**Hand-over after the visit: plug for site machines**

The customer hires out saws, pumps and mixers to building sites. They need a three-phase industrial cable plug that an electrician can fit, and refit, to a machine's flexible cable. They would take 200,000 a year. The works cost should stay under €5 complete, without cable.

**Electrical:** 400 V, 32 A continuous, three phases and earth. Terminals may warm by 50 K at most. Insulation must stand 3,000 V for a minute.

**Socket face, IEC 60309-2, 6 h (fixed):**
- Shroud 57.3 mm outside, at least 49.7 mm inside, 45 mm deep.
- Key 6 mm wide and 5.9 mm high, over the first 14.5 mm from the mouth.
- Three 6 mm pins and one 8 mm earth pin at 90 degrees on a 25 mm circle, earth beside the key. Earth reaches 45 mm from the shroud's floor, phases 43.5 mm.
- The socket's lid drops behind a lug opposite the key, 97.5 mm behind the mouth and reaching 39.6 mm from the axis.

**Cable:** rubber, 12 to 20 mm across, four cores of 2.5 to 6 mm² with ferrules.

**Handling:**
- People drag machines by the cable: it must hold 300 N.
- Plugging in can take 130 N, and a hand may twist the body with 4 N m.
- Plugs get dropped on concrete.
- Nobody may reach live parts without a tool. Opening the body for wiring must not leave loose fasteners on the ground.

**Surroundings:** outdoors, -25 to +40 °C, splashing water. IP44 when plugged in with a cable fitted.

**Size:** sockets sit close together, so the plug must stay inside a 95 mm circle about its axis. Mass at most 350 g, because it hangs from the socket.

---

**What the plug has to survive**

The socket fixes the front face and the lug for its lid. The rest is mine: body, terminals, cable grip, seals and the way it opens.

I add margin to the handling loads and design for 333 N of cable pull, 150 N of push and 5 N m of twist. The pull should not pass through pins or terminals. So the lug sits on the same piece as the cable grip, and the path runs from cable to grip to body to lid.

**A round body that opens across its middle**

Two half shells would make wiring easy. But their seam would run the length of the body on both sides, and would need a shaped gasket and a row of screws to keep splashes out. I split the body across instead. A front part carries the shroud and pins, and a housing carries the grip, hook and cable entry. A standard O-ring seals the round joint.

Screws in outside ears could close that joint. An M4 head of 8 mm with 1 mm of plastic round it needs a 10 mm ear, and the 76 mm collar would grow to 96 mm, over the limit. Ears also bring loose screws, and threaded inserts that work against the €5 aim. So the front part screws into the housing on its own moulded 70 x 2.5 mm thread. With 7.3 mm of thread, it lets go in under three turns.

A die-cast aluminium housing would take knocks. But the housing holds about 61 cm³, so aluminium would add some 95 g to a plug of about 300 g and break the 350 g limit. It would also need earthing. Both body pieces are flame-retardant PA6, which is tough and insulates.

**Sealing the joint and stopping it in one place**

The O-ring has a 2 mm cord. It lies in a 67.4 mm groove inside a 70.6 mm seat, which leaves 1.6 mm and squeezes it by 20%.

The hook must end up opposite the key, so the thread needs a definite end. A rib in the spigot meets a lug on the collar's floor. They lap by 2 mm, less than the 2.5 mm pitch, so the rib clears the lug one turn earlier. At 5 N m and 29.35 mm radius the force is 170 N. On 2 x 3.1 mm that is 27 MPa. The flange stays 0.2 mm off the collar's rim and the spigot 0.3 mm off its floor, so neither ends the turn first.

**A lock that needs a screwdriver**

A grub screw would lock the thread, but it can fall out. I use an acetal slide in a block on the collar. The flange presses its bolt down during the last turn, and at the stop a spring pushes the bolt 1.8 mm into a pocket in the flange.

To open, a 3 mm screwdriver goes through a 3.4 x 3.7 mm window and draws the slide back 2.3 mm, which leaves the bolt 0.5 mm below the flange. Barbed legs keep the slide in the housing. The spring is of 0.3 mm stainless wire, at about 0.7 N/mm: 1.9 N when locked and 3.5 N when drawn.

**Pins that can float**

Moulding the pins into the floor would save a piece, but they could not shift to meet the socket's sleeves. I trap loose pins between the floor and a carrier, with 0.15 mm of play a side.

Each pin is one piece of free-cutting brass, left bare for cost. A phase pin has 28.3 mm² of section, so 32 A gives 1.1 A/mm². At one milliohm a pole, three phases lose 3 x 32² x 0.001 = 3 W. The barrel behind the floor has a 4.5 mm bore for the ferruled core and two M4 screws.

The carrier is glass-filled, flame-retardant PA6. Its walls stand between the poles, and its open channels let a driver reach the screws from the side. One thread-forming screw holds it to a blind boss. The 150 N push pulls on about 38 mm² of boss wall round that screw, or 4 MPa.

**Gripping and sealing the cable separately**

One rubber ring could do both jobs. To close from 20.4 to 12 mm inside a 30 mm seat, its section must grow by more than half, so it must shorten by 36%. It would then hold 300 N by rubber friction alone.

I separate the two:
- **Grip.** A PA6 cage has eight toothed fingers. The gland nut's cone closes them over 7.5 mm of travel. The cone gains 0.8 mm in radius per millimetre, so the jaws' heels come in by 5.6 mm a side, after 0.5 mm of travel spent on the seal. Cable pull draws them further into the cone.
- **Seal.** A chloroprene grommet has an 11 mm lip for cables of 12 to 16 mm. With the tip cut off, a 15 mm lip serves 16 to 20 mm. The cage squeezes its flange from 2.5 to 2.0 mm, where the cage's keys bottom.

Three sprung tongues in the nut click over ribs on the housing's neck, so vibration has to lift one over a rib before the nut can turn by more than one 24-degree step.

**Moulds and lathes for 200,000 a year**

This volume pays for steel moulds with turning thread cores, so every large thread is moulded.
- **Front part:** axial cores, with two splits for key, groove and thread. The shroud's bore drafts by 0.5 degrees.
- **Housing:** an unscrewing sleeve for the joint thread, two splits outside and a small slide for the lock's windows. The hook is cored from its flank.
- **Carrier and slide:** simple two-plate moulds, as all their openings lie along the pull.
- **Nut and cage:** a separate thread core for the nut; splits and a core for the cage, whose jaws spring off over their teeth.
- **Seal:** compression moulded, parted away from the sealing faces.
- **Pins:** turned and bored from bar, cross-drilled and tapped.

The O-ring, M4 x 8 terminal screws and 3.5 x 13 carrier screw are bought to standard sizes. The spring is coiled wire.

**Putting it together**

1. Run two screws into each pin, leaving the bores clear.
2. Load the pins into the carrier, fit it to the front part and drive the central screw.
3. Grease the O-ring and roll it into its groove.
4. Drop the spring into the housing and snap in the slide.
5. Put seal and cage into the tail and start the nut.
6. Screw the front part home; the slide locks by itself.

**Check against the brief**

- **Socket face:** met at nominal size, except for the shroud's bore. The shroud is 57.3 mm outside and 49.7 mm inside at the floor, opening to 50.5 mm at the mouth. That leaves nothing for moulding tolerance, and the 0.8 mm corner radius goes under the limit at the floor, so the bore must be widened to clear both. Pins, key and hook have the given sizes. Earth leads by 1.5 mm, or by 1.2 mm at the worst of the pins' end play.
- **95 mm circle:** met, 84 mm over the lock's block.
- **350 g:** met by calculation, at about 300 g: 115 g of brass, 165 g of plastic and the rest small parts. Samples must be weighed.
- **Cable and cores:** met as drawn for the 20 mm cable, with only 0.4 mm to spare, and for the cores. The grip on a 12 mm cable is to be tested; the jaws close to an estimated 10.6 mm or less. The bore takes a 6 mm² ferrule, and the screws close it to 0.5 mm.
- **300 N pull:** to be tested. It depends on how the teeth hold in rubber. I estimate 400 to 660 N of thrust on the fingers, which may buckle near 1,000 N.
- **130 N push and 4 N m:** to be tested. At 150 N and 5 N m the boss carries 4 MPa, the stop 27 MPa and, in the opening direction, the lock's bolt 28 MPa (132 N on 2.6 x 1.8 mm).
- **50 K and 3,000 V:** to be tested. The nearest barrels are 6.7 mm apart, with walls between them.
- **IP44, drops, sun and -25 to +40 °C:** to be tested, including the hook.
- **Tool to open, no loose fasteners:** met, as the lock needs a screwdriver and the body opens without removing a screw. The gland nut comes off by hand, but the terminals then still lie 95 mm inside, behind the carrier's disc. The terminal screws are not captive, though, and drop out if backed out too far. That stays open: they need a stop against backing out.
- **€5:** not costed. Moulded threads, bare pins and standard screws serve it.

Some weaknesses remain. Opening takes a screwdriver held in place while the other hand starts the turn. Only 1.1 mm of plastic separates the slide's track from the O-ring's seat, and 0.7 mm at the seat's flared mouth. Either a mould-filling study clears that wall before release, or the track moves outward. A seal cut for thick cable can't go back to thin. The plug has no arc chute, so it relies on the socket's bores if it is pulled under load; the pair must be tested for that.

design.py (build123d, millimetres) builds the pieces and their assembly, and ends with product, the parts list, where each made piece names the folder of its shop programs. Its other words: bodies: what moves as one, the first standing still; joints: a tree, each at 0 in the pose drawn; after: joints that move first; holds_by: the pair that keeps a setting, or hand, or load; stops: copies that meet at the end of a range; followers: pushed along until they touch; springs: their two ends; order: each copy with the way it comes from, and how far; show: about six seconds of the product at work; stands: false if it is held, hung or bolted down; comes_out: pulls right out; limbs: a latch, tab or flap that bends as part of its piece; yearly: how many are made in a year; spec: the ratings, loads, sizes and flows of such a product; tools: tool points with their payload.

FILE: design.py
"""Industrial cable plug to IEC 60309-2: 32 A, 400 V, three phases and earth, 6 h, IP44."""
from math import cos, radians, sin, tan

from build123d import *


DRAFT = 0.6
SLOPE = tan(radians(DRAFT))
PLAY = 0.2
SEAM_Z = 136  # from the nut's end to the seam of the collar

# Plug face, IEC 60309-2, 32 A, 3P + E
SHROUD_R, SHROUD_BORE_R, SHROUD_L = 57.3 / 2, 49.7 / 2, 45
KEY_W, KEY_H, KEY_L, KEY_CAP, KEY_RECESS = 6, 5.9, 14.5, 2.5, 0.5
PIN_CIRCLE_R, PHASE_D, EARTH_D = 12.5, 6, 8
PHASE_SETBACK, EARTH_SETBACK = 1.5, 0  # earth makes first and breaks last
POLES = {0: EARTH_D, 90: PHASE_D, 180: PHASE_D, 270: PHASE_D}

# Front part; its origin lies in the seam
COLLAR_R, FLANGE_T = 38, 3
MOUTH_Z = FLANGE_T + SHROUD_L
JOINT_R, JOINT_PITCH, SPIGOT_L, SPIGOT_BORE_R = 35, 2.5, 11.2, 31.2
ORING_BORE, ORING_CORD, GROOVE_R, GROOVE_W, GROOVE_LAND, SEAT_R = 67, 2, 33.7, 2.5, 0.7, 35.3
SEAT_L = GROOVE_W + 2 * GROOVE_LAND
STOP_R, STOP_T, STOP_L, STOP_LAP = 27.8, 3.1, 8, 2  # the stops lap by less than a pitch
GUIDE_L, BOSS_R, BOSS_L, PILOT_D, PILOT_L = 5, 4, 10, 2.8, 10.8

# Pins; the origin lies in the shoulder
NOSE_R = 2
SHOULDER, BARREL_L, WIRE_D, WIRE_L, EDGE = 2, 23, 4.5, 17.5, 0.4  # IEC 60309-1 pillar terminal for 2.5 to 6 mm2
DRILL_POINT = 0.3 * WIRE_D
SCREW_D, SCREW_PITCH, SCREW_L, SCREW_HEAD_D, SCREW_TIP_D = 4, 0.7, 8, 8, 2.5  # ISO 4753 flat point
SCREW_ZS, SCREW_TRAVEL, TAP_PAST = (-10, -18.5), 4, 0.8  # the tap runs on past the bore's middle

# Contact carrier; the origin lies in its rear face
CARRIER_R, CARRIER_WALL, HUB_R, WEB_T, ENTRY_R = 25.5, 2, 6.6, 3, 3.2
FLOAT, END_FLOAT = 0.15, 0.3  # the pins' play, a side and lengthwise
CARRIER_H = GUIDE_L + BARREL_L + END_FLOAT + CARRIER_WALL
WEB_Z = CARRIER_H - BOSS_L - WEB_T

# Gland nut; the origin lies in its end face
NUT_R, NUT_TOP_R, NUT_H, HEX_AF, HEX_CORNER_R, HEX_H, HEX_WALL, HEX_POCKET = 20.6, 21, 25, 44, 24.6, 7.5, 1.1, 6.3
RIB_W, RIB_R, PAD_R, PAD_W, PAD_TIP_W = 2, 21.8, 19.3, 8, 5.2
TONGUE_R, TONGUE_T, TONGUE_ARC = 19.15, 1, 20
TONGUE_ANGLES, POCKET_Z = (60, 180, 300), NUT_H - HEX_POCKET
GLAND_R, GLAND_PITCH, NUT_TRAVEL = 18.5, 2, 7.5
THROAT_R, THROAT_Z, SHELF_Z, SHELF_T, CONE_SLOPE, NUT_WALL = 10.2, 1.3, 5.3, 3.5, 0.8, 2.4  # for cables of 12 to 20
CONE_R = THROAT_R + (SHELF_Z - THROAT_Z) * CONE_SLOPE
PAWL_R, PAWL_ROOT_R, RATCHET_R, RATCHET_TEETH, RATCHET_STEP, RATCHET_FLANK = 18.55, 18.95, 19.05, 5, 24, 40

# Cage, with its origin at the jaws' tips, and cable seal, with its origin under the flange
FINGERS, FINGER_W, FINGER_T, FINGER_L = 8, 6, 2, 32
JAW_W, JAW_ROOT_W, JAW_L, JAW_TIP_R, HEEL_R = 2.9, 3.9, 10, 13, 16.4
TOOTH_ZS, TOOTH_L, TOOTH_H = (3, 5, 7), 1.8, 0.5
RING_R, RING_H, CAGE_KEYS, CAGE_KEY_W, CAGE_KEY_H = 14.8, 4, 4, 4, 1
SEAL_FLANGE_T, LIP_T, LIP_LAND, LIPS = 2.5, 1.2, 1.5, ((7.5, 7), (5.5, 11.5))  # radius and height of each lip
SEAL_STOP = 2  # the cage's keys bottom this far from the ledge, so that the flange can't be crushed
CAGE_H, HEEL_Z = FINGER_L + RING_H, (HEEL_R - JAW_TIP_R) / CONE_SLOPE
FINGER_R = RING_R - (CAGE_H - JAW_L) * SLOPE
CAGE_Z = THROAT_Z + (JAW_TIP_R - THROAT_R) / CONE_SLOPE
CAGE_OUTSIDE = [(JAW_TIP_R, 0), (HEEL_R, HEEL_Z), (HEEL_R, HEEL_Z + 0.6), (FINGER_R, JAW_L - 2), (RING_R, FINGER_L), (RING_R, CAGE_H)]
CAGE_BORE = [(RING_R - FINGER_T, CAGE_H), (FINGER_R - FINGER_T, TOOTH_ZS[-1] + 0.6, 0.8),
             *[p for z in reversed(TOOTH_ZS) for p in ((THROAT_R, z), (THROAT_R + TOOTH_H, z - TOOTH_L))], (THROAT_R + 1.2, 0)]

# Housing; its origin lies in the seam
WALL, COLLAR_L, COLLAR_DISH, GRIP_R, GRIP_END_R = 2.2, 11.8, 4, 28.9, 27.8
BEAD_Z, BEAD_R, STEP_R, STEP_Z, NECK_Z = -94.5, 3.3, 24.5, -101.5, -103
BEAD_OUT_R = GRIP_END_R + BEAD_R
TAIL_Z, TAIL_THREAD_Z = SHELF_Z + NUT_TRAVEL - SEAM_Z, POCKET_Z + NUT_TRAVEL + PLAY - SEAM_Z
LEDGE_Z = CAGE_Z + CAGE_H + SEAL_FLANGE_T - SEAM_Z
PASSAGE_R = 12
SEAM_GAP = 0.2  # the rim stays clear of the flange, so that the stops always meet and the slide locks
BLOCK_W, BLOCK_L, BLOCK_TOP_R, BLOCK_R, BLOCK_X = 20, 16, 41.2, 42, 34
HOOK_R, HOOK_W, HOOK_Z, HOOK_TIP, HOOK_L, HOOK_SWEEP = 39.6, 7, -49.5, 3.2, 14, 14  # IEC 60309-2 lug for the socket's lid
HOOK_POCKET = 4
LABEL_R, LABEL_Z, LABEL_D = 29.3, -27.5, 11

# Locking slide; the origin lies in the seam, on the slide's back
SLIDE_X, SLIDE_T, SLIDE_W, SLIDE_L, SLIDE_STROKE = 36.7, 2.6, 11.4, 11.5, 2.3
BOLT_W, BOLT_L, BOLT_LEAD, BOLT_PLAY = 6, 1.8, 1, 0.4
SLOT_W, SLOT_L, SLOT_Z = 3.2, 1.2, -4  # for a 3 mm screwdriver
LEG_T, LEG_ROOT_Z, BARB_Z, BARB_H = 1.5, -2.2, -9.3, 0.8
SPRING_D, SPRING_WIRE, SPRING_COILS, SPRING_FREE, SPRING_L, SPRING_SEAT = 2.5, 0.3, 11, 11, 8.3, 1
TRACK_X, TRACK_L = SLIDE_X + SLIDE_T / 2, SLIDE_L + SLIDE_STROKE
SPRING_Z = -TRACK_L - SPRING_SEAT


def outline(points, plane=Plane.XZ):
    """A sketch through (u, v) corners; a third number rounds that corner."""
    with BuildSketch(plane) as sketch:
        with BuildLine():
            Polyline(*[p[:2] for p in points], close=True)
        make_face()
        for u, v, radius in (p for p in points if len(p) == 3):
            fillet(sketch.vertices().sort_by_distance((u, v, 0))[0], radius)
    return sketch.sketch


def radial(angle, r=1.0, z=0.0):
    return r * cos(radians(angle)), r * sin(radians(angle)), z


def ratchet_rib(root_r, *crest):
    """A ratchet tooth or a tongue's nose: a V-rib whose crest runs through (r, z) points."""
    with BuildPart() as rib:
        flanks = [(r, z, abs(r - root_r) / tan(radians(RATCHET_FLANK))) for r, z in crest]
        loft([outline([(r, 0), (root_r, y), (root_r, -y)], Plane.XY.offset(z)) for r, z, y in flanks])
    return rib.part


def lock_block(profile):
    """The raised block on the key side: a turned profile between sloping flanks."""
    half = [(BLOCK_X + 0.2, BLOCK_W / 2 + 1), (COLLAR_R - 1, BLOCK_W / 2), (BLOCK_R + 1, BLOCK_W / 2 - 2)]
    with BuildPart() as block:
        revolve(outline(profile))
        plan = outline([(BLOCK_X, 0), *half, *[(x, -y) for x, y in reversed(half)]], Plane.XY)
        extrude(plan, BLOCK_L + 1, both=True, mode=Mode.INTERSECT)
    return block.part


def bolt_pocket():
    """The blind pocket in the flange that the slide's bolt springs into, wider at its mouth."""
    with BuildPart() as pocket:
        with BuildSketch(Plane.XZ), Locations((TRACK_X, 0)):
            Trapezoid(SLIDE_T + 2 * BOLT_PLAY, BOLT_L + PLAY, 82, align=(Align.CENTER, Align.MIN))
        extrude(amount=BOLT_W / 2 + BOLT_PLAY, both=True)
    return pocket.part


def make_front():
    mouth_r = SHROUD_BORE_R + SHROUD_L * tan(radians(0.5))
    key_x = SHROUD_R + KEY_H
    with BuildPart() as front:
        # Shroud, flange, floor and threaded spigot with its O-ring groove
        revolve(outline([
            (0, 0), (SPIGOT_BORE_R, 0, 1), (SPIGOT_BORE_R + 0.2, -SPIGOT_L), (JOINT_R - 0.8, -SPIGOT_L),
            (JOINT_R, 0.8 - SPIGOT_L), (JOINT_R, GROOVE_LAND - SEAT_L), (GROOVE_R, GROOVE_LAND - SEAT_L),
            (GROOVE_R, -GROOVE_LAND), (JOINT_R, -GROOVE_LAND), (JOINT_R, 0),
            (COLLAR_R, 0, 0.3), (COLLAR_R, FLANGE_T - 0.2, 0.6), (SHROUD_R, FLANGE_T, 0.5), (SHROUD_R, MOUTH_Z, 0.6),
            (mouth_r, MOUTH_Z, 0.6), (SHROUD_BORE_R, FLANGE_T, 0.8), (0, FLANGE_T)]))
        add(lock_block([(SHROUD_R, 0), (BLOCK_TOP_R, 0, 0.3), (BLOCK_TOP_R, FLANGE_T - 0.3, 0.6), (SHROUD_R, FLANGE_T)]))
        # Key, with a shallow recess in each flank
        extrude(outline([(SHROUD_R - 2, -KEY_W / 2), (key_x, -KEY_W / 2, 2.5), (key_x, KEY_W / 2, 2.5), (SHROUD_R - 2, KEY_W / 2)],
                        Plane.XY.offset(MOUTH_Z - KEY_L)), KEY_L, dir=(0, 0, 1))
        with Locations(*[(SHROUD_R, side * KEY_W / 2, MOUTH_Z - KEY_L / 2) for side in (1, -1)]):
            Box(KEY_H, 2 * KEY_RECESS, KEY_L - 2 * KEY_CAP, align=(Align.MIN, Align.CENTER, Align.CENTER), mode=Mode.SUBTRACT)
        # Pin guides, which key the carrier and lengthen the creepage path
        for angle, d in POLES.items():
            with BuildSketch(), PolarLocations(PIN_CIRCLE_R, 1, angle):
                Circle(d / 2 + SHOULDER + PLAY)
            extrude(amount=-GUIDE_L, taper=1)
            with PolarLocations(PIN_CIRCLE_R, 1, angle):
                Cylinder(d / 2 + FLOAT, 2 * GUIDE_L, mode=Mode.SUBTRACT)
        # Blind boss for the carrier screw
        with BuildSketch():
            Circle(BOSS_R)
        extrude(amount=-BOSS_L, taper=DRAFT)
        with BuildSketch(Plane.XY.offset(-BOSS_L)):
            Circle(PILOT_D / 2)
        extrude(amount=PILOT_L, taper=DRAFT, mode=Mode.SUBTRACT)
        # Stop rib: it meets the housing's lug before the flange can seat, with bolt and pocket in line
        with BuildSketch(), Locations((STOP_R, 0)):
            Rectangle(SPIGOT_BORE_R + 1 - STOP_R, STOP_T, align=Align.MIN)
        extrude(amount=-SPIGOT_L, taper=DRAFT)
        add(bolt_pocket(), mode=Mode.SUBTRACT)
    return front.part


def housing_bore():
    """The room in the housing: O-ring seat, thread, wiring space, ledge for the seal and keyed seat for the cage."""
    floor_z, seat_r, depth = -SPIGOT_L - 0.3, RING_R + PLAY, LEDGE_Z - TAIL_Z
    with BuildPart() as bore:
        revolve(outline([
            (0, TAIL_Z), (seat_r + depth * SLOPE, TAIL_Z), (seat_r, LEDGE_Z), (PASSAGE_R, LEDGE_Z), (PASSAGE_R + 0.2, LEDGE_Z + WALL, 1),
            (seat_r + WALL, LEDGE_Z + WALL, 2), (seat_r + WALL + 0.3, NECK_Z + WALL, 0.8), (STEP_R - WALL, STEP_Z + WALL - 0.4, 0.8),
            (STEP_R - WALL + 0.5, BEAD_Z - 2, 1.5), (GRIP_END_R - WALL, BEAD_Z - 1.2, 1.5), (GRIP_R - WALL, floor_z - COLLAR_DISH + 1, 2.5),
            (JOINT_R - 0.8, floor_z), (JOINT_R, floor_z + 0.8), (JOINT_R, -SEAT_L - 0.2), (SEAT_R, -SEAT_L),
            (SEAT_R, -GROOVE_LAND - SEAM_GAP), (SEAT_R + 0.4, -SEAM_GAP), (0, -SEAM_GAP)]))
        with BuildSketch(Plane.XY.offset(LEDGE_Z - SEAL_STOP)), PolarLocations(seat_r, CAGE_KEYS):
            Rectangle(2 * CAGE_KEY_H - 2 * PLAY, CAGE_KEY_W + PLAY)
        extrude(amount=SEAL_STOP - depth, taper=-DRAFT)
        # The stop lug stands on the collar's floor
        with BuildSketch(Plane.XY.offset(STOP_LAP - SPIGOT_L)):
            Circle(STOP_R + STOP_T)
            Circle(STOP_R, mode=Mode.SUBTRACT)
            with Locations((0, (SPIGOT_L - STOP_LAP) * SLOPE)):
                Rectangle(JOINT_R, STOP_L, align=(Align.MIN, Align.MAX), mode=Mode.INTERSECT)
        extrude(amount=-STOP_LAP - COLLAR_DISH, taper=-DRAFT, mode=Mode.SUBTRACT)
    return bore.part


def slide_track():
    """The slot in which the slide runs, open toward the seam, with the spring's seat in its floor."""
    with BuildPart() as track:
        with BuildSketch(), Locations((TRACK_X, 0)):
            Rectangle(SLIDE_T + 3 * PLAY, SLIDE_W + 3 * PLAY)
        extrude(amount=-TRACK_L, taper=DRAFT)
        with BuildSketch(Plane.XY.offset(SPRING_Z)), Locations((TRACK_X, 0)):
            Circle((SPRING_D + PLAY) / 2)
            # Relief for the gate mark on the slide's fork, so that it costs no stroke
            Rectangle((SLIDE_T + 3 * PLAY) / 2 - TRACK_L * SLOPE, BOLT_W / 2 + 2 * PLAY, align=(Align.MAX, Align.MIN))
        extrude(amount=SPRING_SEAT)
    return track.part


def lock_windows(reach=BLOCK_R - SLIDE_X + 1):
    """Windows into the track, too small for a finger: one for a screwdriver and one for each of the slide's barbs."""
    with BuildPart() as windows:
        with BuildSketch(Plane.YZ.offset(TRACK_X)), Locations((0, SLOT_Z - SLIDE_STROKE / 2)):
            Rectangle(SLOT_W + PLAY, SLOT_L + SLIDE_STROKE + PLAY)
        with BuildSketch(Plane.YZ.offset(SLIDE_X - 0.3)), Locations((0, BARB_Z + 0.3)), GridLocations(SLIDE_W + BARB_H, 0, 2, 1):
            Rectangle(BARB_H + 3 * PLAY, TRACK_L + BARB_Z + 0.3, align=(Align.CENTER, Align.MAX))
        extrude(amount=reach)
    return windows.part


def hook_pocket():
    """The pocket in the hook's far flank, which keeps the wall even."""
    x, z = -GRIP_R - 0.5, HOOK_Z + WALL
    with BuildPart() as pocket:
        extrude(outline([(x, z, 0.6), (x, z + HOOK_POCKET, 0.6), (x - HOOK_POCKET, z, 0.6)], Plane.XZ.offset(-HOOK_W / 2)), HOOK_W - WALL, taper=1)
    return pocket.part


def make_housing():
    tooth = ratchet_rib(GLAND_R - PLAY, (PAWL_ROOT_R, TAIL_THREAD_Z), (RATCHET_R, NECK_Z + 0.5))
    with BuildPart() as hook:
        with BuildSketch(Plane.XZ):
            with BuildLine():
                edge = Polyline((-HOOK_R, HOOK_Z + HOOK_TIP), (-HOOK_R, HOOK_Z), (1 - GRIP_END_R, HOOK_Z),
                                (1 - GRIP_END_R, HOOK_Z + HOOK_L), (-GRIP_END_R, HOOK_Z + HOOK_L))
                RadiusArc(edge @ 1, edge @ 0, HOOK_SWEEP)
            make_face()
        extrude(amount=HOOK_W / 2, taper=1)
        fillet(hook.faces().sort_by(Axis.Y)[0].edges().filter_by(GeomType.LINE, reverse=True), 0.7)
        mirror(about=Plane.XZ)
    with BuildPart() as housing:
        # Threaded tail, neck, step, bead, grip and collar
        revolve(outline([
            (0, TAIL_Z), (GLAND_R - 0.8, TAIL_Z), (GLAND_R, TAIL_Z + 0.8), (GLAND_R, NECK_Z, 0.5), (STEP_R, STEP_Z, 0.3),
            (STEP_R + 0.5, BEAD_Z - BEAD_R - 0.8), (BEAD_OUT_R, BEAD_Z - BEAD_R + 0.6, 3),
            (BEAD_OUT_R, BEAD_Z + BEAD_R - 0.8, 3), (GRIP_END_R, BEAD_Z + BEAD_R, 0.6), (GRIP_R, -COLLAR_L - COLLAR_DISH, 1),
            (COLLAR_R - 0.2, -COLLAR_L, 2.5), (COLLAR_R, -SEAM_GAP, 0.3), (0, -SEAM_GAP)]))
        with PolarLocations(0, RATCHET_TEETH, 90 - RATCHET_STEP * (RATCHET_TEETH - 1) / 2, RATCHET_STEP * RATCHET_TEETH):
            add(tooth)
        add(lock_block([(SHROUD_R, -BLOCK_L - 0.3), (BLOCK_R, -BLOCK_L, 2), (BLOCK_R, -7, 8),
                        (BLOCK_TOP_R, -SEAM_GAP, 0.3), (SHROUD_R, -SEAM_GAP)]))
        add(hook.part)
        with BuildSketch(Plane.YZ), Locations((0, LABEL_Z)):
            Circle(LABEL_D / 2)
        pads = extrude(amount=LABEL_R + 1, both=True, taper=1, mode=Mode.PRIVATE)
        add(pads & Cylinder(LABEL_R, -2 * HOOK_Z, rotation=(0, 0, 90), mode=Mode.PRIVATE))
        add([housing_bore(), slide_track(), lock_windows(), hook_pocket()], mode=Mode.SUBTRACT)
    return housing.part


def make_slide():
    """A bolt with a lead-in, a screwdriver slot, a fork for its spring and two barbed legs that keep it in the housing."""
    y, fork_y, seat_z = SLIDE_W / 2, (SPRING_D + PLAY) / 2, SPRING_Z + SPRING_L
    half = [(BOLT_W / 2, BOLT_L), (BOLT_W / 2, 0), (y, 0, 0.2), (y, BARB_Z), (y + BARB_H, BARB_Z), (y + BARB_H, BARB_Z - 0.4),
            (y, 0.3 - SLIDE_L), (y - LEG_T, 0.3 - SLIDE_L), (y - LEG_T, LEG_ROOT_Z, 0.5), (BOLT_W / 2, LEG_ROOT_Z, 0.5),
            (BOLT_W / 2, -SLIDE_L), (fork_y, -SLIDE_L, 0.6), (fork_y, seat_z)]
    with BuildPart() as slide:
        extrude(outline(half + [(-p[0], *p[1:]) for p in reversed(half)], Plane.YZ), SLIDE_T, dir=(1, 0, 0))
        chamfer(slide.edges().filter_by(Axis.X).group_by(Axis.Z)[-1].sort_by(Axis.Y)[-1], BOLT_LEAD)
        with BuildSketch(Plane.YZ), Locations((0, SLOT_Z)):
            Rectangle(SLOT_W, SLOT_L)
        extrude(amount=SLIDE_T, mode=Mode.SUBTRACT)
    return slide.part


def make_spring():
    """Keeps the slide locked."""
    with BuildPart() as spring:
        with BuildSketch():
            Circle(SPRING_D / 2)
            Circle(SPRING_D / 2 - SPRING_WIRE, mode=Mode.SUBTRACT)
        extrude(amount=SPRING_L)
    return spring.part


def make_carrier():
    """A disc with a walled pocket and screw channel for each pole, round a hub for the central screw."""
    depth, channel_w = CARRIER_H - CARRIER_WALL, SCREW_HEAD_D + 2 * PLAY
    deck, outward = Plane.XY.offset(CARRIER_WALL), (Align.MIN, Align.CENTER)
    with BuildPart() as carrier:
        with BuildSketch():
            Circle(CARRIER_R)
        extrude(amount=CARRIER_WALL, taper=1)
        with BuildSketch(deck):
            Circle(HUB_R)
        extrude(amount=depth, taper=DRAFT)
        for grow, reach, taper, mode in ((CARRIER_WALL, -1.2, DRAFT, Mode.ADD), (0, 0, -DRAFT, Mode.SUBTRACT)):
            for angle, d in POLES.items():
                r = d / 2 + SHOULDER + FLOAT + grow
                with Locations(deck), PolarLocations(PIN_CIRCLE_R, 1, angle):
                    Cone(r, r - depth * tan(radians(taper)), depth, align=(Align.CENTER, Align.CENTER, Align.MIN), mode=mode)
            with BuildSketch(deck), PolarLocations(PIN_CIRCLE_R, len(POLES)):
                Rectangle(CARRIER_R - PIN_CIRCLE_R + reach, channel_w + 2 * grow, align=outward)
            extrude(amount=depth, taper=taper, mode=mode)
        # Well for the screw's head, its hole, and the socket for the boss
        revolve(outline([(0, 0), (BOSS_R + 0.3, 0), (BOSS_R + 0.1, WEB_Z), (1.9, WEB_Z), (1.9, WEB_Z + WEB_T),
                         (BOSS_R + 0.1, WEB_Z + WEB_T), (BOSS_R + 0.3, CARRIER_H), (0, CARRIER_H)]), mode=Mode.SUBTRACT)
        # Funnels for the cores
        with PolarLocations(PIN_CIRCLE_R, len(POLES)):
            Cone(ENTRY_R + 0.8, ENTRY_R, CARRIER_WALL, align=(Align.CENTER, Align.CENTER, Align.MIN), mode=Mode.SUBTRACT)
    return carrier.part


def pin_length(setback):
    return GUIDE_L + MOUTH_Z - setback


def make_pin(d, setback):
    r, tip = d / 2 + SHOULDER, pin_length(setback)
    with BuildPart() as pin:
        # Shank, and a barrel with a countersunk bore for the core
        revolve(outline([(0, tip), (d / 2, tip, NOSE_R), (d / 2, 0), (r - EDGE, 0), (r, -EDGE), (r, -BARREL_L),
                         (WIRE_D / 2 + EDGE, -BARREL_L), (WIRE_D / 2, EDGE - BARREL_L), (WIRE_D / 2, WIRE_L - BARREL_L),
                         (0, WIRE_L + DRILL_POINT - BARREL_L)]))
        # Two tapped holes; the screws all but fill the bore's width, so the core can't slip past them
        with BuildSketch(Plane.YZ.offset(r)), Locations(*[(0, z) for z in SCREW_ZS]):
            Circle(SCREW_D / 2)
        extrude(amount=-r - TAP_PAST, mode=Mode.SUBTRACT)
    return pin.part


def make_phase_pin():
    return make_pin(PHASE_D, PHASE_SETBACK)


def make_earth_pin():
    return make_pin(EARTH_D, EARTH_SETBACK)


def make_nut():
    hex_z, groove_z, wall_x = NUT_H - HEX_H, SHELF_Z - SHELF_T, HEX_AF / 2 - HEX_WALL
    pad = outline([(PAD_R, -PAD_TIP_W / 2), (wall_x, -PAD_W / 2), (HEX_AF, 0), (wall_x, PAD_W / 2), (PAD_R, PAD_TIP_W / 2)], Plane.XY)
    nose = ratchet_rib(TONGUE_R + PLAY, (PAWL_ROOT_R, POCKET_Z), (PAWL_R, NUT_H))
    with BuildPart() as pocket:
        with BuildSketch(Plane.XY.offset(NUT_H)):
            RegularPolygon(wall_x, 6, major_radius=False)
            Circle(HEX_CORNER_R - HEX_WALL, mode=Mode.INTERSECT)
            with PolarLocations(0, 6, 30):
                add(pad, mode=Mode.SUBTRACT)
        extrude(amount=-HEX_POCKET, taper=1)
    with BuildPart() as tongue:
        revolve(outline([(TONGUE_R, POCKET_Z), (TONGUE_R + TONGUE_T, POCKET_Z), (TONGUE_R + TONGUE_T - 0.3, NUT_H, 0.5), (TONGUE_R, NUT_H)],
                        Plane.XZ.rotated((0, 0, -TONGUE_ARC / 2))), revolution_arc=TONGUE_ARC)
        add(nose)
    with BuildPart() as nut:
        revolve(outline([(0, 0), (NUT_R, 0, 0.6), (NUT_TOP_R, hex_z), (0, hex_z)]))
        with BuildSketch(Plane.XY.offset(hex_z)):
            RegularPolygon(HEX_AF / 2, 6, major_radius=False)
            Circle(HEX_CORNER_R, mode=Mode.INTERSECT)
        extrude(amount=HEX_H, taper=DRAFT)
        with BuildSketch(Plane.XY.offset(hex_z)), PolarLocations(RIB_R, 6, 30):
            Rectangle(NUT_WALL, RIB_W + 0.2, align=(Align.MAX, Align.CENTER))
        extrude(amount=-hex_z, taper=DRAFT)
        add(pocket.part, mode=Mode.SUBTRACT)
        # Three springy tongues in the rim; their noses click over the ratchet on the neck
        with Locations(*[Rot(0, 0, angle) for angle in TONGUE_ANGLES]):
            add(tongue.part)
        # Rounded mouth, closing cone, a shelf that is relieved for the tail's gate mark, and thread
        revolve(outline([(0, 0), (THROAT_R + 1.2, 0), (THROAT_R + 0.1, 0.6, 1.2), (THROAT_R, THROAT_Z), (CONE_R, SHELF_Z, 1),
                         (GLAND_R - 2.5, SHELF_Z), (GLAND_R - 2.3, SHELF_Z - PLAY), (GLAND_R, SHELF_Z - PLAY),
                         (GLAND_R, POCKET_Z), (0, POCKET_Z)]), mode=Mode.SUBTRACT)
        # Groove behind the cone, which keeps the wall even
        revolve(outline([(THROAT_R + 3, 0), (NUT_R - 2, 0), (NUT_R - 2.2, groove_z, 0.6), (CONE_R + 1.2, groove_z, 0.6)]), mode=Mode.SUBTRACT)
    return nut.part


def make_cage():
    """A keyed ring of fingers; the nut's cone closes their saw-toothed jaws straight onto the cable's sheath."""
    half = [(JAW_W / 2, 0), (JAW_ROOT_W / 2, TOOTH_ZS[-1]), (FINGER_W / 2, JAW_L), (FINGER_W / 2 + 0.4, CAGE_H)]
    with BuildPart() as finger:
        extrude(outline(half + [(-y, z) for y, z in reversed(half)], Plane.YZ.offset(THROAT_R - 1)), HEEL_R, dir=(1, 0, 0))
    with BuildPart() as cage:
        with BuildSketch(Plane.XY.offset(FINGER_L)):
            Circle(RING_R + 1)
        extrude(amount=RING_H)
        with PolarLocations(0, FINGERS):
            add(finger.part)
        revolve(outline(CAGE_OUTSIDE + CAGE_BORE), mode=Mode.INTERSECT)
        with BuildSketch(Plane.XY.offset(FINGER_L)), PolarLocations(RING_R, CAGE_KEYS):
            Rectangle(2 * CAGE_KEY_H - 2 * PLAY, CAGE_KEY_W - PLAY)
        extrude(amount=RING_H)
    return cage.part


def make_seal():
    """A stepped grommet that stretches over the cable; for cables over 16 its tip is cut off. The cage presses its flange on the ledge."""
    lips = [(r, z + rise) for r, z in LIPS for rise in (0, LIP_LAND)]
    with BuildPart() as seal:
        revolve(outline([(RING_R, SEAL_FLANGE_T), (RING_R, 0), (THROAT_R, 0, 1), (THROAT_R, SEAL_FLANGE_T), *lips,
                         *[(r + LIP_T, z) for r, z in reversed(lips)], (THROAT_R + LIP_T, SEAL_FLANGE_T, 0.5)]))
    return seal.part


def make_oring():
    """NBR of 50 Shore A, fitted with silicone grease, so that a hand can turn the joint on it."""
    with BuildPart() as ring:
        Torus((ORING_BORE + ORING_CORD) / 2, ORING_CORD / 2)
    return ring.part


def make_screw(d, length, head_d, head_h, tip_d, tip_l):
    with BuildPart() as screw:
        revolve(outline([(0, -length), (tip_d / 2, -length), (d / 2, tip_l - length), (d / 2, 0), (head_d / 2, 0),
                         (head_d / 2, head_h, 0.6 * head_h), (0, head_h)]))
        for angle in (0, 90):
            extrude(outline([(-d / 2, head_h), (0, 0.6), (d / 2, head_h)], Plane.XZ.rotated((0, 0, angle))), 0.45, both=True, mode=Mode.SUBTRACT)
    return screw.part


def finger_limb(k):
    """One finger of the cage, bending inward about its root."""
    angle = 360 * k / FINGERS
    room = (Rot(0, 0, angle) * Pos((THROAT_R + HEEL_R) / 2, 0) * Box(HEEL_R - THROAT_R + 0.6, FINGER_W + 1, 1)).bounding_box()
    return {"name": f"finger {k + 1}", "of": "Clamping cage-1", "box": [[room.min.X, room.min.Y, -1], [room.max.X, room.max.Y, FINGER_L - 0.1]],
            "at": radial(angle, RING_R - FINGER_T / 2, CAGE_Z + FINGER_L), "axis": radial(angle + 90), "range": [0, 13]}


def tongue_limb(k, angle):
    """One tongue of the nut, bending outward over a ratchet tooth."""
    xs, ys, _ = zip(*[radial(angle + side * TONGUE_ARC / 2, r) for side in (-1, 0, 1) for r in (GLAND_R, TONGUE_R + TONGUE_T + 0.05)])
    return {"name": f"tongue {k + 1}", "of": "Gland nut-1", "box": [[min(xs), min(ys), POCKET_Z + 0.1], [max(xs), max(ys), NUT_H + 1]],
            "at": radial(angle, TONGUE_R + TONGUE_T / 2, POCKET_Z), "axis": radial(angle + 90), "range": [0, 5]}


def leg_limb(name, side):
    """One leg of the slide, which bends as the slide is snapped in."""
    y0, y1 = sorted((side * (SLIDE_W / 2 - LEG_T - 0.1), side * (SLIDE_W / 2 + BARB_H + 0.3)))
    return {"name": name, "of": "Locking slide-1", "box": [[-1, y0, -SLIDE_L - 1], [SLIDE_T + 1, y1, LEG_ROOT_Z - 0.3]],
            "at": [TRACK_X, side * (SLIDE_W - LEG_T) / 2, SEAM_Z + LEG_ROOT_Z], "axis": [-side, 0, 0], "range": [0, 5]}


PIN_Z = SEAM_Z - GUIDE_L
TERMINALS = [(angle, PIN_Z + z) for angle in POLES for z in SCREW_ZS]

if __name__ == "__main__":
    seam, phase_pin = Pos(0, 0, SEAM_Z), make_phase_pin()
    terminal_screw = make_screw(SCREW_D, SCREW_L, SCREW_HEAD_D, 3.1, SCREW_TIP_D, (SCREW_D - SCREW_TIP_D) / 2)
    assembly = Compound(children=[
        seam * make_housing(),  # Housing-1
        seam * make_front(),  # Front part-1
        Pos(SLIDE_X, 0, SEAM_Z) * make_slide(),  # Locking slide-1
        Pos(TRACK_X, 0, SEAM_Z + SPRING_Z) * make_spring(),  # Lock spring-1
        Pos(0, 0, SEAM_Z - SEAT_L / 2) * make_oring(),  # O-ring-1
        Pos(0, 0, SEAM_Z - CARRIER_H) * make_carrier(),  # Contact carrier-1
        Pos(0, 0, SEAM_Z - BOSS_L - WEB_T) * Rot(180, 0, 0) * make_screw(3.5, 13, 6.6, 2.9, 0.7, 2.8),  # Carrier screw-1
        Pos(PIN_CIRCLE_R, 0, PIN_Z) * make_earth_pin(),  # Earth pin-1
        *[Rot(0, 0, angle) * Pos(PIN_CIRCLE_R, 0, PIN_Z) * phase_pin for angle in POLES if angle],  # Phase pin
        *[Rot(0, 0, angle) * Pos(PIN_CIRCLE_R + WIRE_D / 2 + SCREW_L, 0, z) * Rot(0, 90, 0) * terminal_screw
          for angle, z in TERMINALS],  # Terminal screw
        Pos(0, 0, CAGE_Z + CAGE_H) * make_seal(),  # Cable seal-1
        Pos(0, 0, CAGE_Z) * make_cage(),  # Clamping cage-1
        Pos(0, 0, 0) * make_nut(),  # Gland nut-1
    ])


def thread(male, r, pitch, z0, z1):
    return {"male": male, "d": 2 * r, "pitch": pitch, "from": [0, 0, z0], "to": [0, 0, z1]}


def tapped(d):
    return [{"male": False, "d": SCREW_D, "pitch": SCREW_PITCH, "from": [d / 2 + SHOULDER, 0, z], "to": [-TAP_PAST, 0, z]} for z in SCREW_ZS]


RED, GREY, UP, DOWN = "#cc3b2b plastic", "#76828a plastic", [0, 0, 1], [0, 0, -1]
PINS = ["Earth pin-1", "Phase pin-1", "Phase pin-2", "Phase pin-3"]
SCREWS = [(f"terminal {k + 1}", f"Terminal screw-{k + 1}", PINS[k // len(SCREW_ZS)], angle, z) for k, (angle, z) in enumerate(TERMINALS)]
FINGER_LIMBS = [finger_limb(k) for k in range(FINGERS)]
TONGUE_LIMBS = [tongue_limb(k, angle) for k, angle in enumerate(TONGUE_ANGLES)]
LEG_LIMBS = [leg_limb("far leg", 1), leg_limb("near leg", -1)]
NUT_TURN, NUT_OFF_TURN = 360 * NUT_TRAVEL / GLAND_PITCH, -360 * 5
CABLE_PULL = 333
SCREW_TURN = round(360 * SCREW_TRAVEL / SCREW_PITCH)
OPEN_TURN = 360 * 7

product = {
    "name": "CEE industrial three-phase plug, 32 A, 400 V, 3P + E",
    "yearly": 200000,
    "pieces": {
        "Housing": {"folder": "housing", "material": "PA6 V0", "finish": RED,
                    "threads": [thread(False, JOINT_R, JOINT_PITCH, -SEAT_L, -SPIGOT_L), thread(True, GLAND_R, GLAND_PITCH, TAIL_Z, TAIL_THREAD_Z)]},
        "Front part": {"folder": "front", "material": "PA6 V0", "finish": RED, "threads": [thread(True, JOINT_R, JOINT_PITCH, -SPIGOT_L, -SEAT_L)]},
        "Locking slide": {"folder": "slide", "material": "acetal (POM)", "finish": RED},
        "Lock spring": {"folder": "spring", "material": "stainless spring steel 301", "finish": "stainless steel"},
        "Contact carrier": {"folder": "carrier", "material": "PA6-GF30 V0", "finish": "white plastic"},
        "Earth pin": {"folder": "earth_pin", "material": "brass C360", "finish": "brass", "threads": tapped(EARTH_D)},
        "Phase pin": {"folder": "phase_pin", "material": "brass C360", "finish": "brass", "threads": tapped(PHASE_D)},
        "Gland nut": {"folder": "nut", "material": "PA6", "finish": GREY, "threads": [thread(False, GLAND_R, GLAND_PITCH, POCKET_Z, SHELF_Z)]},
        "Clamping cage": {"folder": "cage", "material": "PA6", "finish": GREY},
        "Cable seal": {"folder": "seal", "material": "rubber CR", "finish": "black rubber"},
        "Terminal screw": {"bought": f"ISO7045 M{SCREW_D}x{SCREW_L}", "finish": "zinc steel"},
        "Carrier screw": {"bought": "TAPPING 3.5x13", "finish": "zinc steel"},
        "O-ring": {"bought": f"ORING {ORING_BORE}x{ORING_CORD}", "material": "rubber NBR"},  # 50 Shore A, greased
    },
    "bodies": {
        "housing": ["Housing-1", "Lock spring-1", "Cable seal-1", "Clamping cage-1"],  # seal and cage can be drawn out once the nut is off
        "front": ["Front part-1", "O-ring-1", "Contact carrier-1", "Carrier screw-1", *PINS],
        "slide": ["Locking slide-1"],
        "nut": ["Gland nut-1"],
        **{name: [copy] for name, copy, *_ in SCREWS},
    },
    "joints": [
        {"name": "lock", "type": "slide", "on": "housing", "moves": "slide", "at": [TRACK_X, 0, SEAM_Z], "axis": DOWN,
         "range": [0, SLIDE_STROKE]},  # drawn back with a screwdriver; it springs shut
        {"name": "open", "type": "screw", "on": "housing", "moves": "front", "at": [0, 0, SEAM_Z], "axis": UP, "pitch": JOINT_PITCH,
         "range": [0, OPEN_TURN], "after": {"lock": SLIDE_STROKE}, "comes_out": True, "holds_by": ["Locking slide-1", "Front part-1"]},
        {"name": "gland", "type": "screw", "on": "housing", "moves": "nut", "at": [0, 0, 0], "axis": UP, "pitch": GLAND_PITCH,
         "range": [NUT_OFF_TURN, NUT_TURN], "comes_out": True, "holds_by": ["Gland nut-1", "Housing-1"]},
        *[{"name": name, "type": "screw", "on": "front", "moves": name, "at": radial(angle, PIN_CIRCLE_R, z), "axis": radial(angle, -1),
           "pitch": SCREW_PITCH, "range": [0, SCREW_TURN]}  # from bore clear to shut; with the housing off they also come right out
          for name, _, _, angle, z in SCREWS],
    ],
    "stops": [
        {"joint": "lock", "at": 0, "between": ["Locking slide-1", "Front part-1"]},
        {"joint": "lock", "at": SLIDE_STROKE, "between": ["Locking slide-1", "Housing-1"]},
        {"joint": "open", "at": 0, "between": ["Front part-1", "Housing-1"]},
        {"joint": "gland", "at": NUT_TURN, "between": ["Gland nut-1", "Housing-1"]},
    ],
    "springs": [{"copy": "Lock spring-1", "from": ["housing", [TRACK_X, 0, SEAM_Z + SPRING_Z]],
                 "to": ["slide", [TRACK_X, 0, SEAM_Z + SPRING_Z + SPRING_L]]}],
    "limbs": FINGER_LIMBS + TONGUE_LIMBS + LEG_LIMBS,
    "followers": [*[{"joint": limb["name"], "between": [limb["name"], "Gland nut-1"], "toward": -1} for limb in FINGER_LIMBS],
                  *[{"joint": limb["name"], "between": [limb["name"], "Housing-1"], "toward": -1} for limb in TONGUE_LIMBS]],
    "order": [
        {"group": "contacts", "steps": [
            {"put": PINS},
            *[{"put": [copy], "from": radial(angle), "travel": 10} for _, copy, _, angle, _ in SCREWS],
            {"put": ["Contact carrier-1"], "from": DOWN, "travel": 35},
            {"put": ["Front part-1"], "from": UP, "travel": 70},
            {"put": ["Carrier screw-1"], "from": DOWN, "travel": 30},
            {"put": ["O-ring-1"], "from": DOWN, "travel": 35}]},
        {"put": ["Housing-1"]},
        {"put": ["Lock spring-1"], "from": UP, "travel": 20},
        {"put": ["Locking slide-1"], "from": UP, "travel": 20},
        {"put": ["Cable seal-1"], "from": DOWN, "travel": 45},
        {"put": ["Clamping cage-1"], "from": DOWN, "travel": 30},
        {"put": ["Gland nut-1"], "from": DOWN, "travel": 25},
        {"put": ["@contacts"], "from": UP, "travel": 40},
    ],
    "show": [
        {"move": {"lock": SLIDE_STROKE}, "seconds": 0.5},
        {"move": {"open": OPEN_TURN}, "seconds": 1.6},
        {"move": {name: SCREW_TURN / 2 for name, *_ in SCREWS}, "seconds": 1},
        {"move": {"open": 0}, "seconds": 1.6},
        {"move": {"lock": 0}, "seconds": 0.3},
        {"move": {"gland": NUT_TURN}, "seconds": 1.2},
    ],
    "stands": False,
    "spec": {"mates": [["Front part-1", "CEE 32 4 plug"]], "volts": 400, "amps": 32, "hz": 50, "watts_lost": 3,
             "ka": 10,  # only behind the supply's 32 A fuse
             "ip": 44,  # only in its socket and with a cable in the gland
             "loads": [*[{"on": "Clamping cage-1", "newtons": CABLE_PULL / FINGERS, "way": DOWN,  # the jaws share the cable's pull
                          "at": radial(360 * k / FINGERS, THROAT_R, CAGE_Z + TOOTH_ZS[1])} for k in range(FINGERS)],
                       {"on": "Gland nut-1", "newtons": CABLE_PULL, "way": DOWN, "at": [0, 0, SHELF_Z]},  # and pass it all to the cone
                       {"on": "Contact carrier-1", "newtons": 150, "way": DOWN},  # plugging in, which comes through the four pins
                       {"joint": "open", "newton_metres": 5}],
             "swap": {"pull": DOWN, "grip": "Housing-1", "release": "socket lid", "live": True, "tools": False}},
}
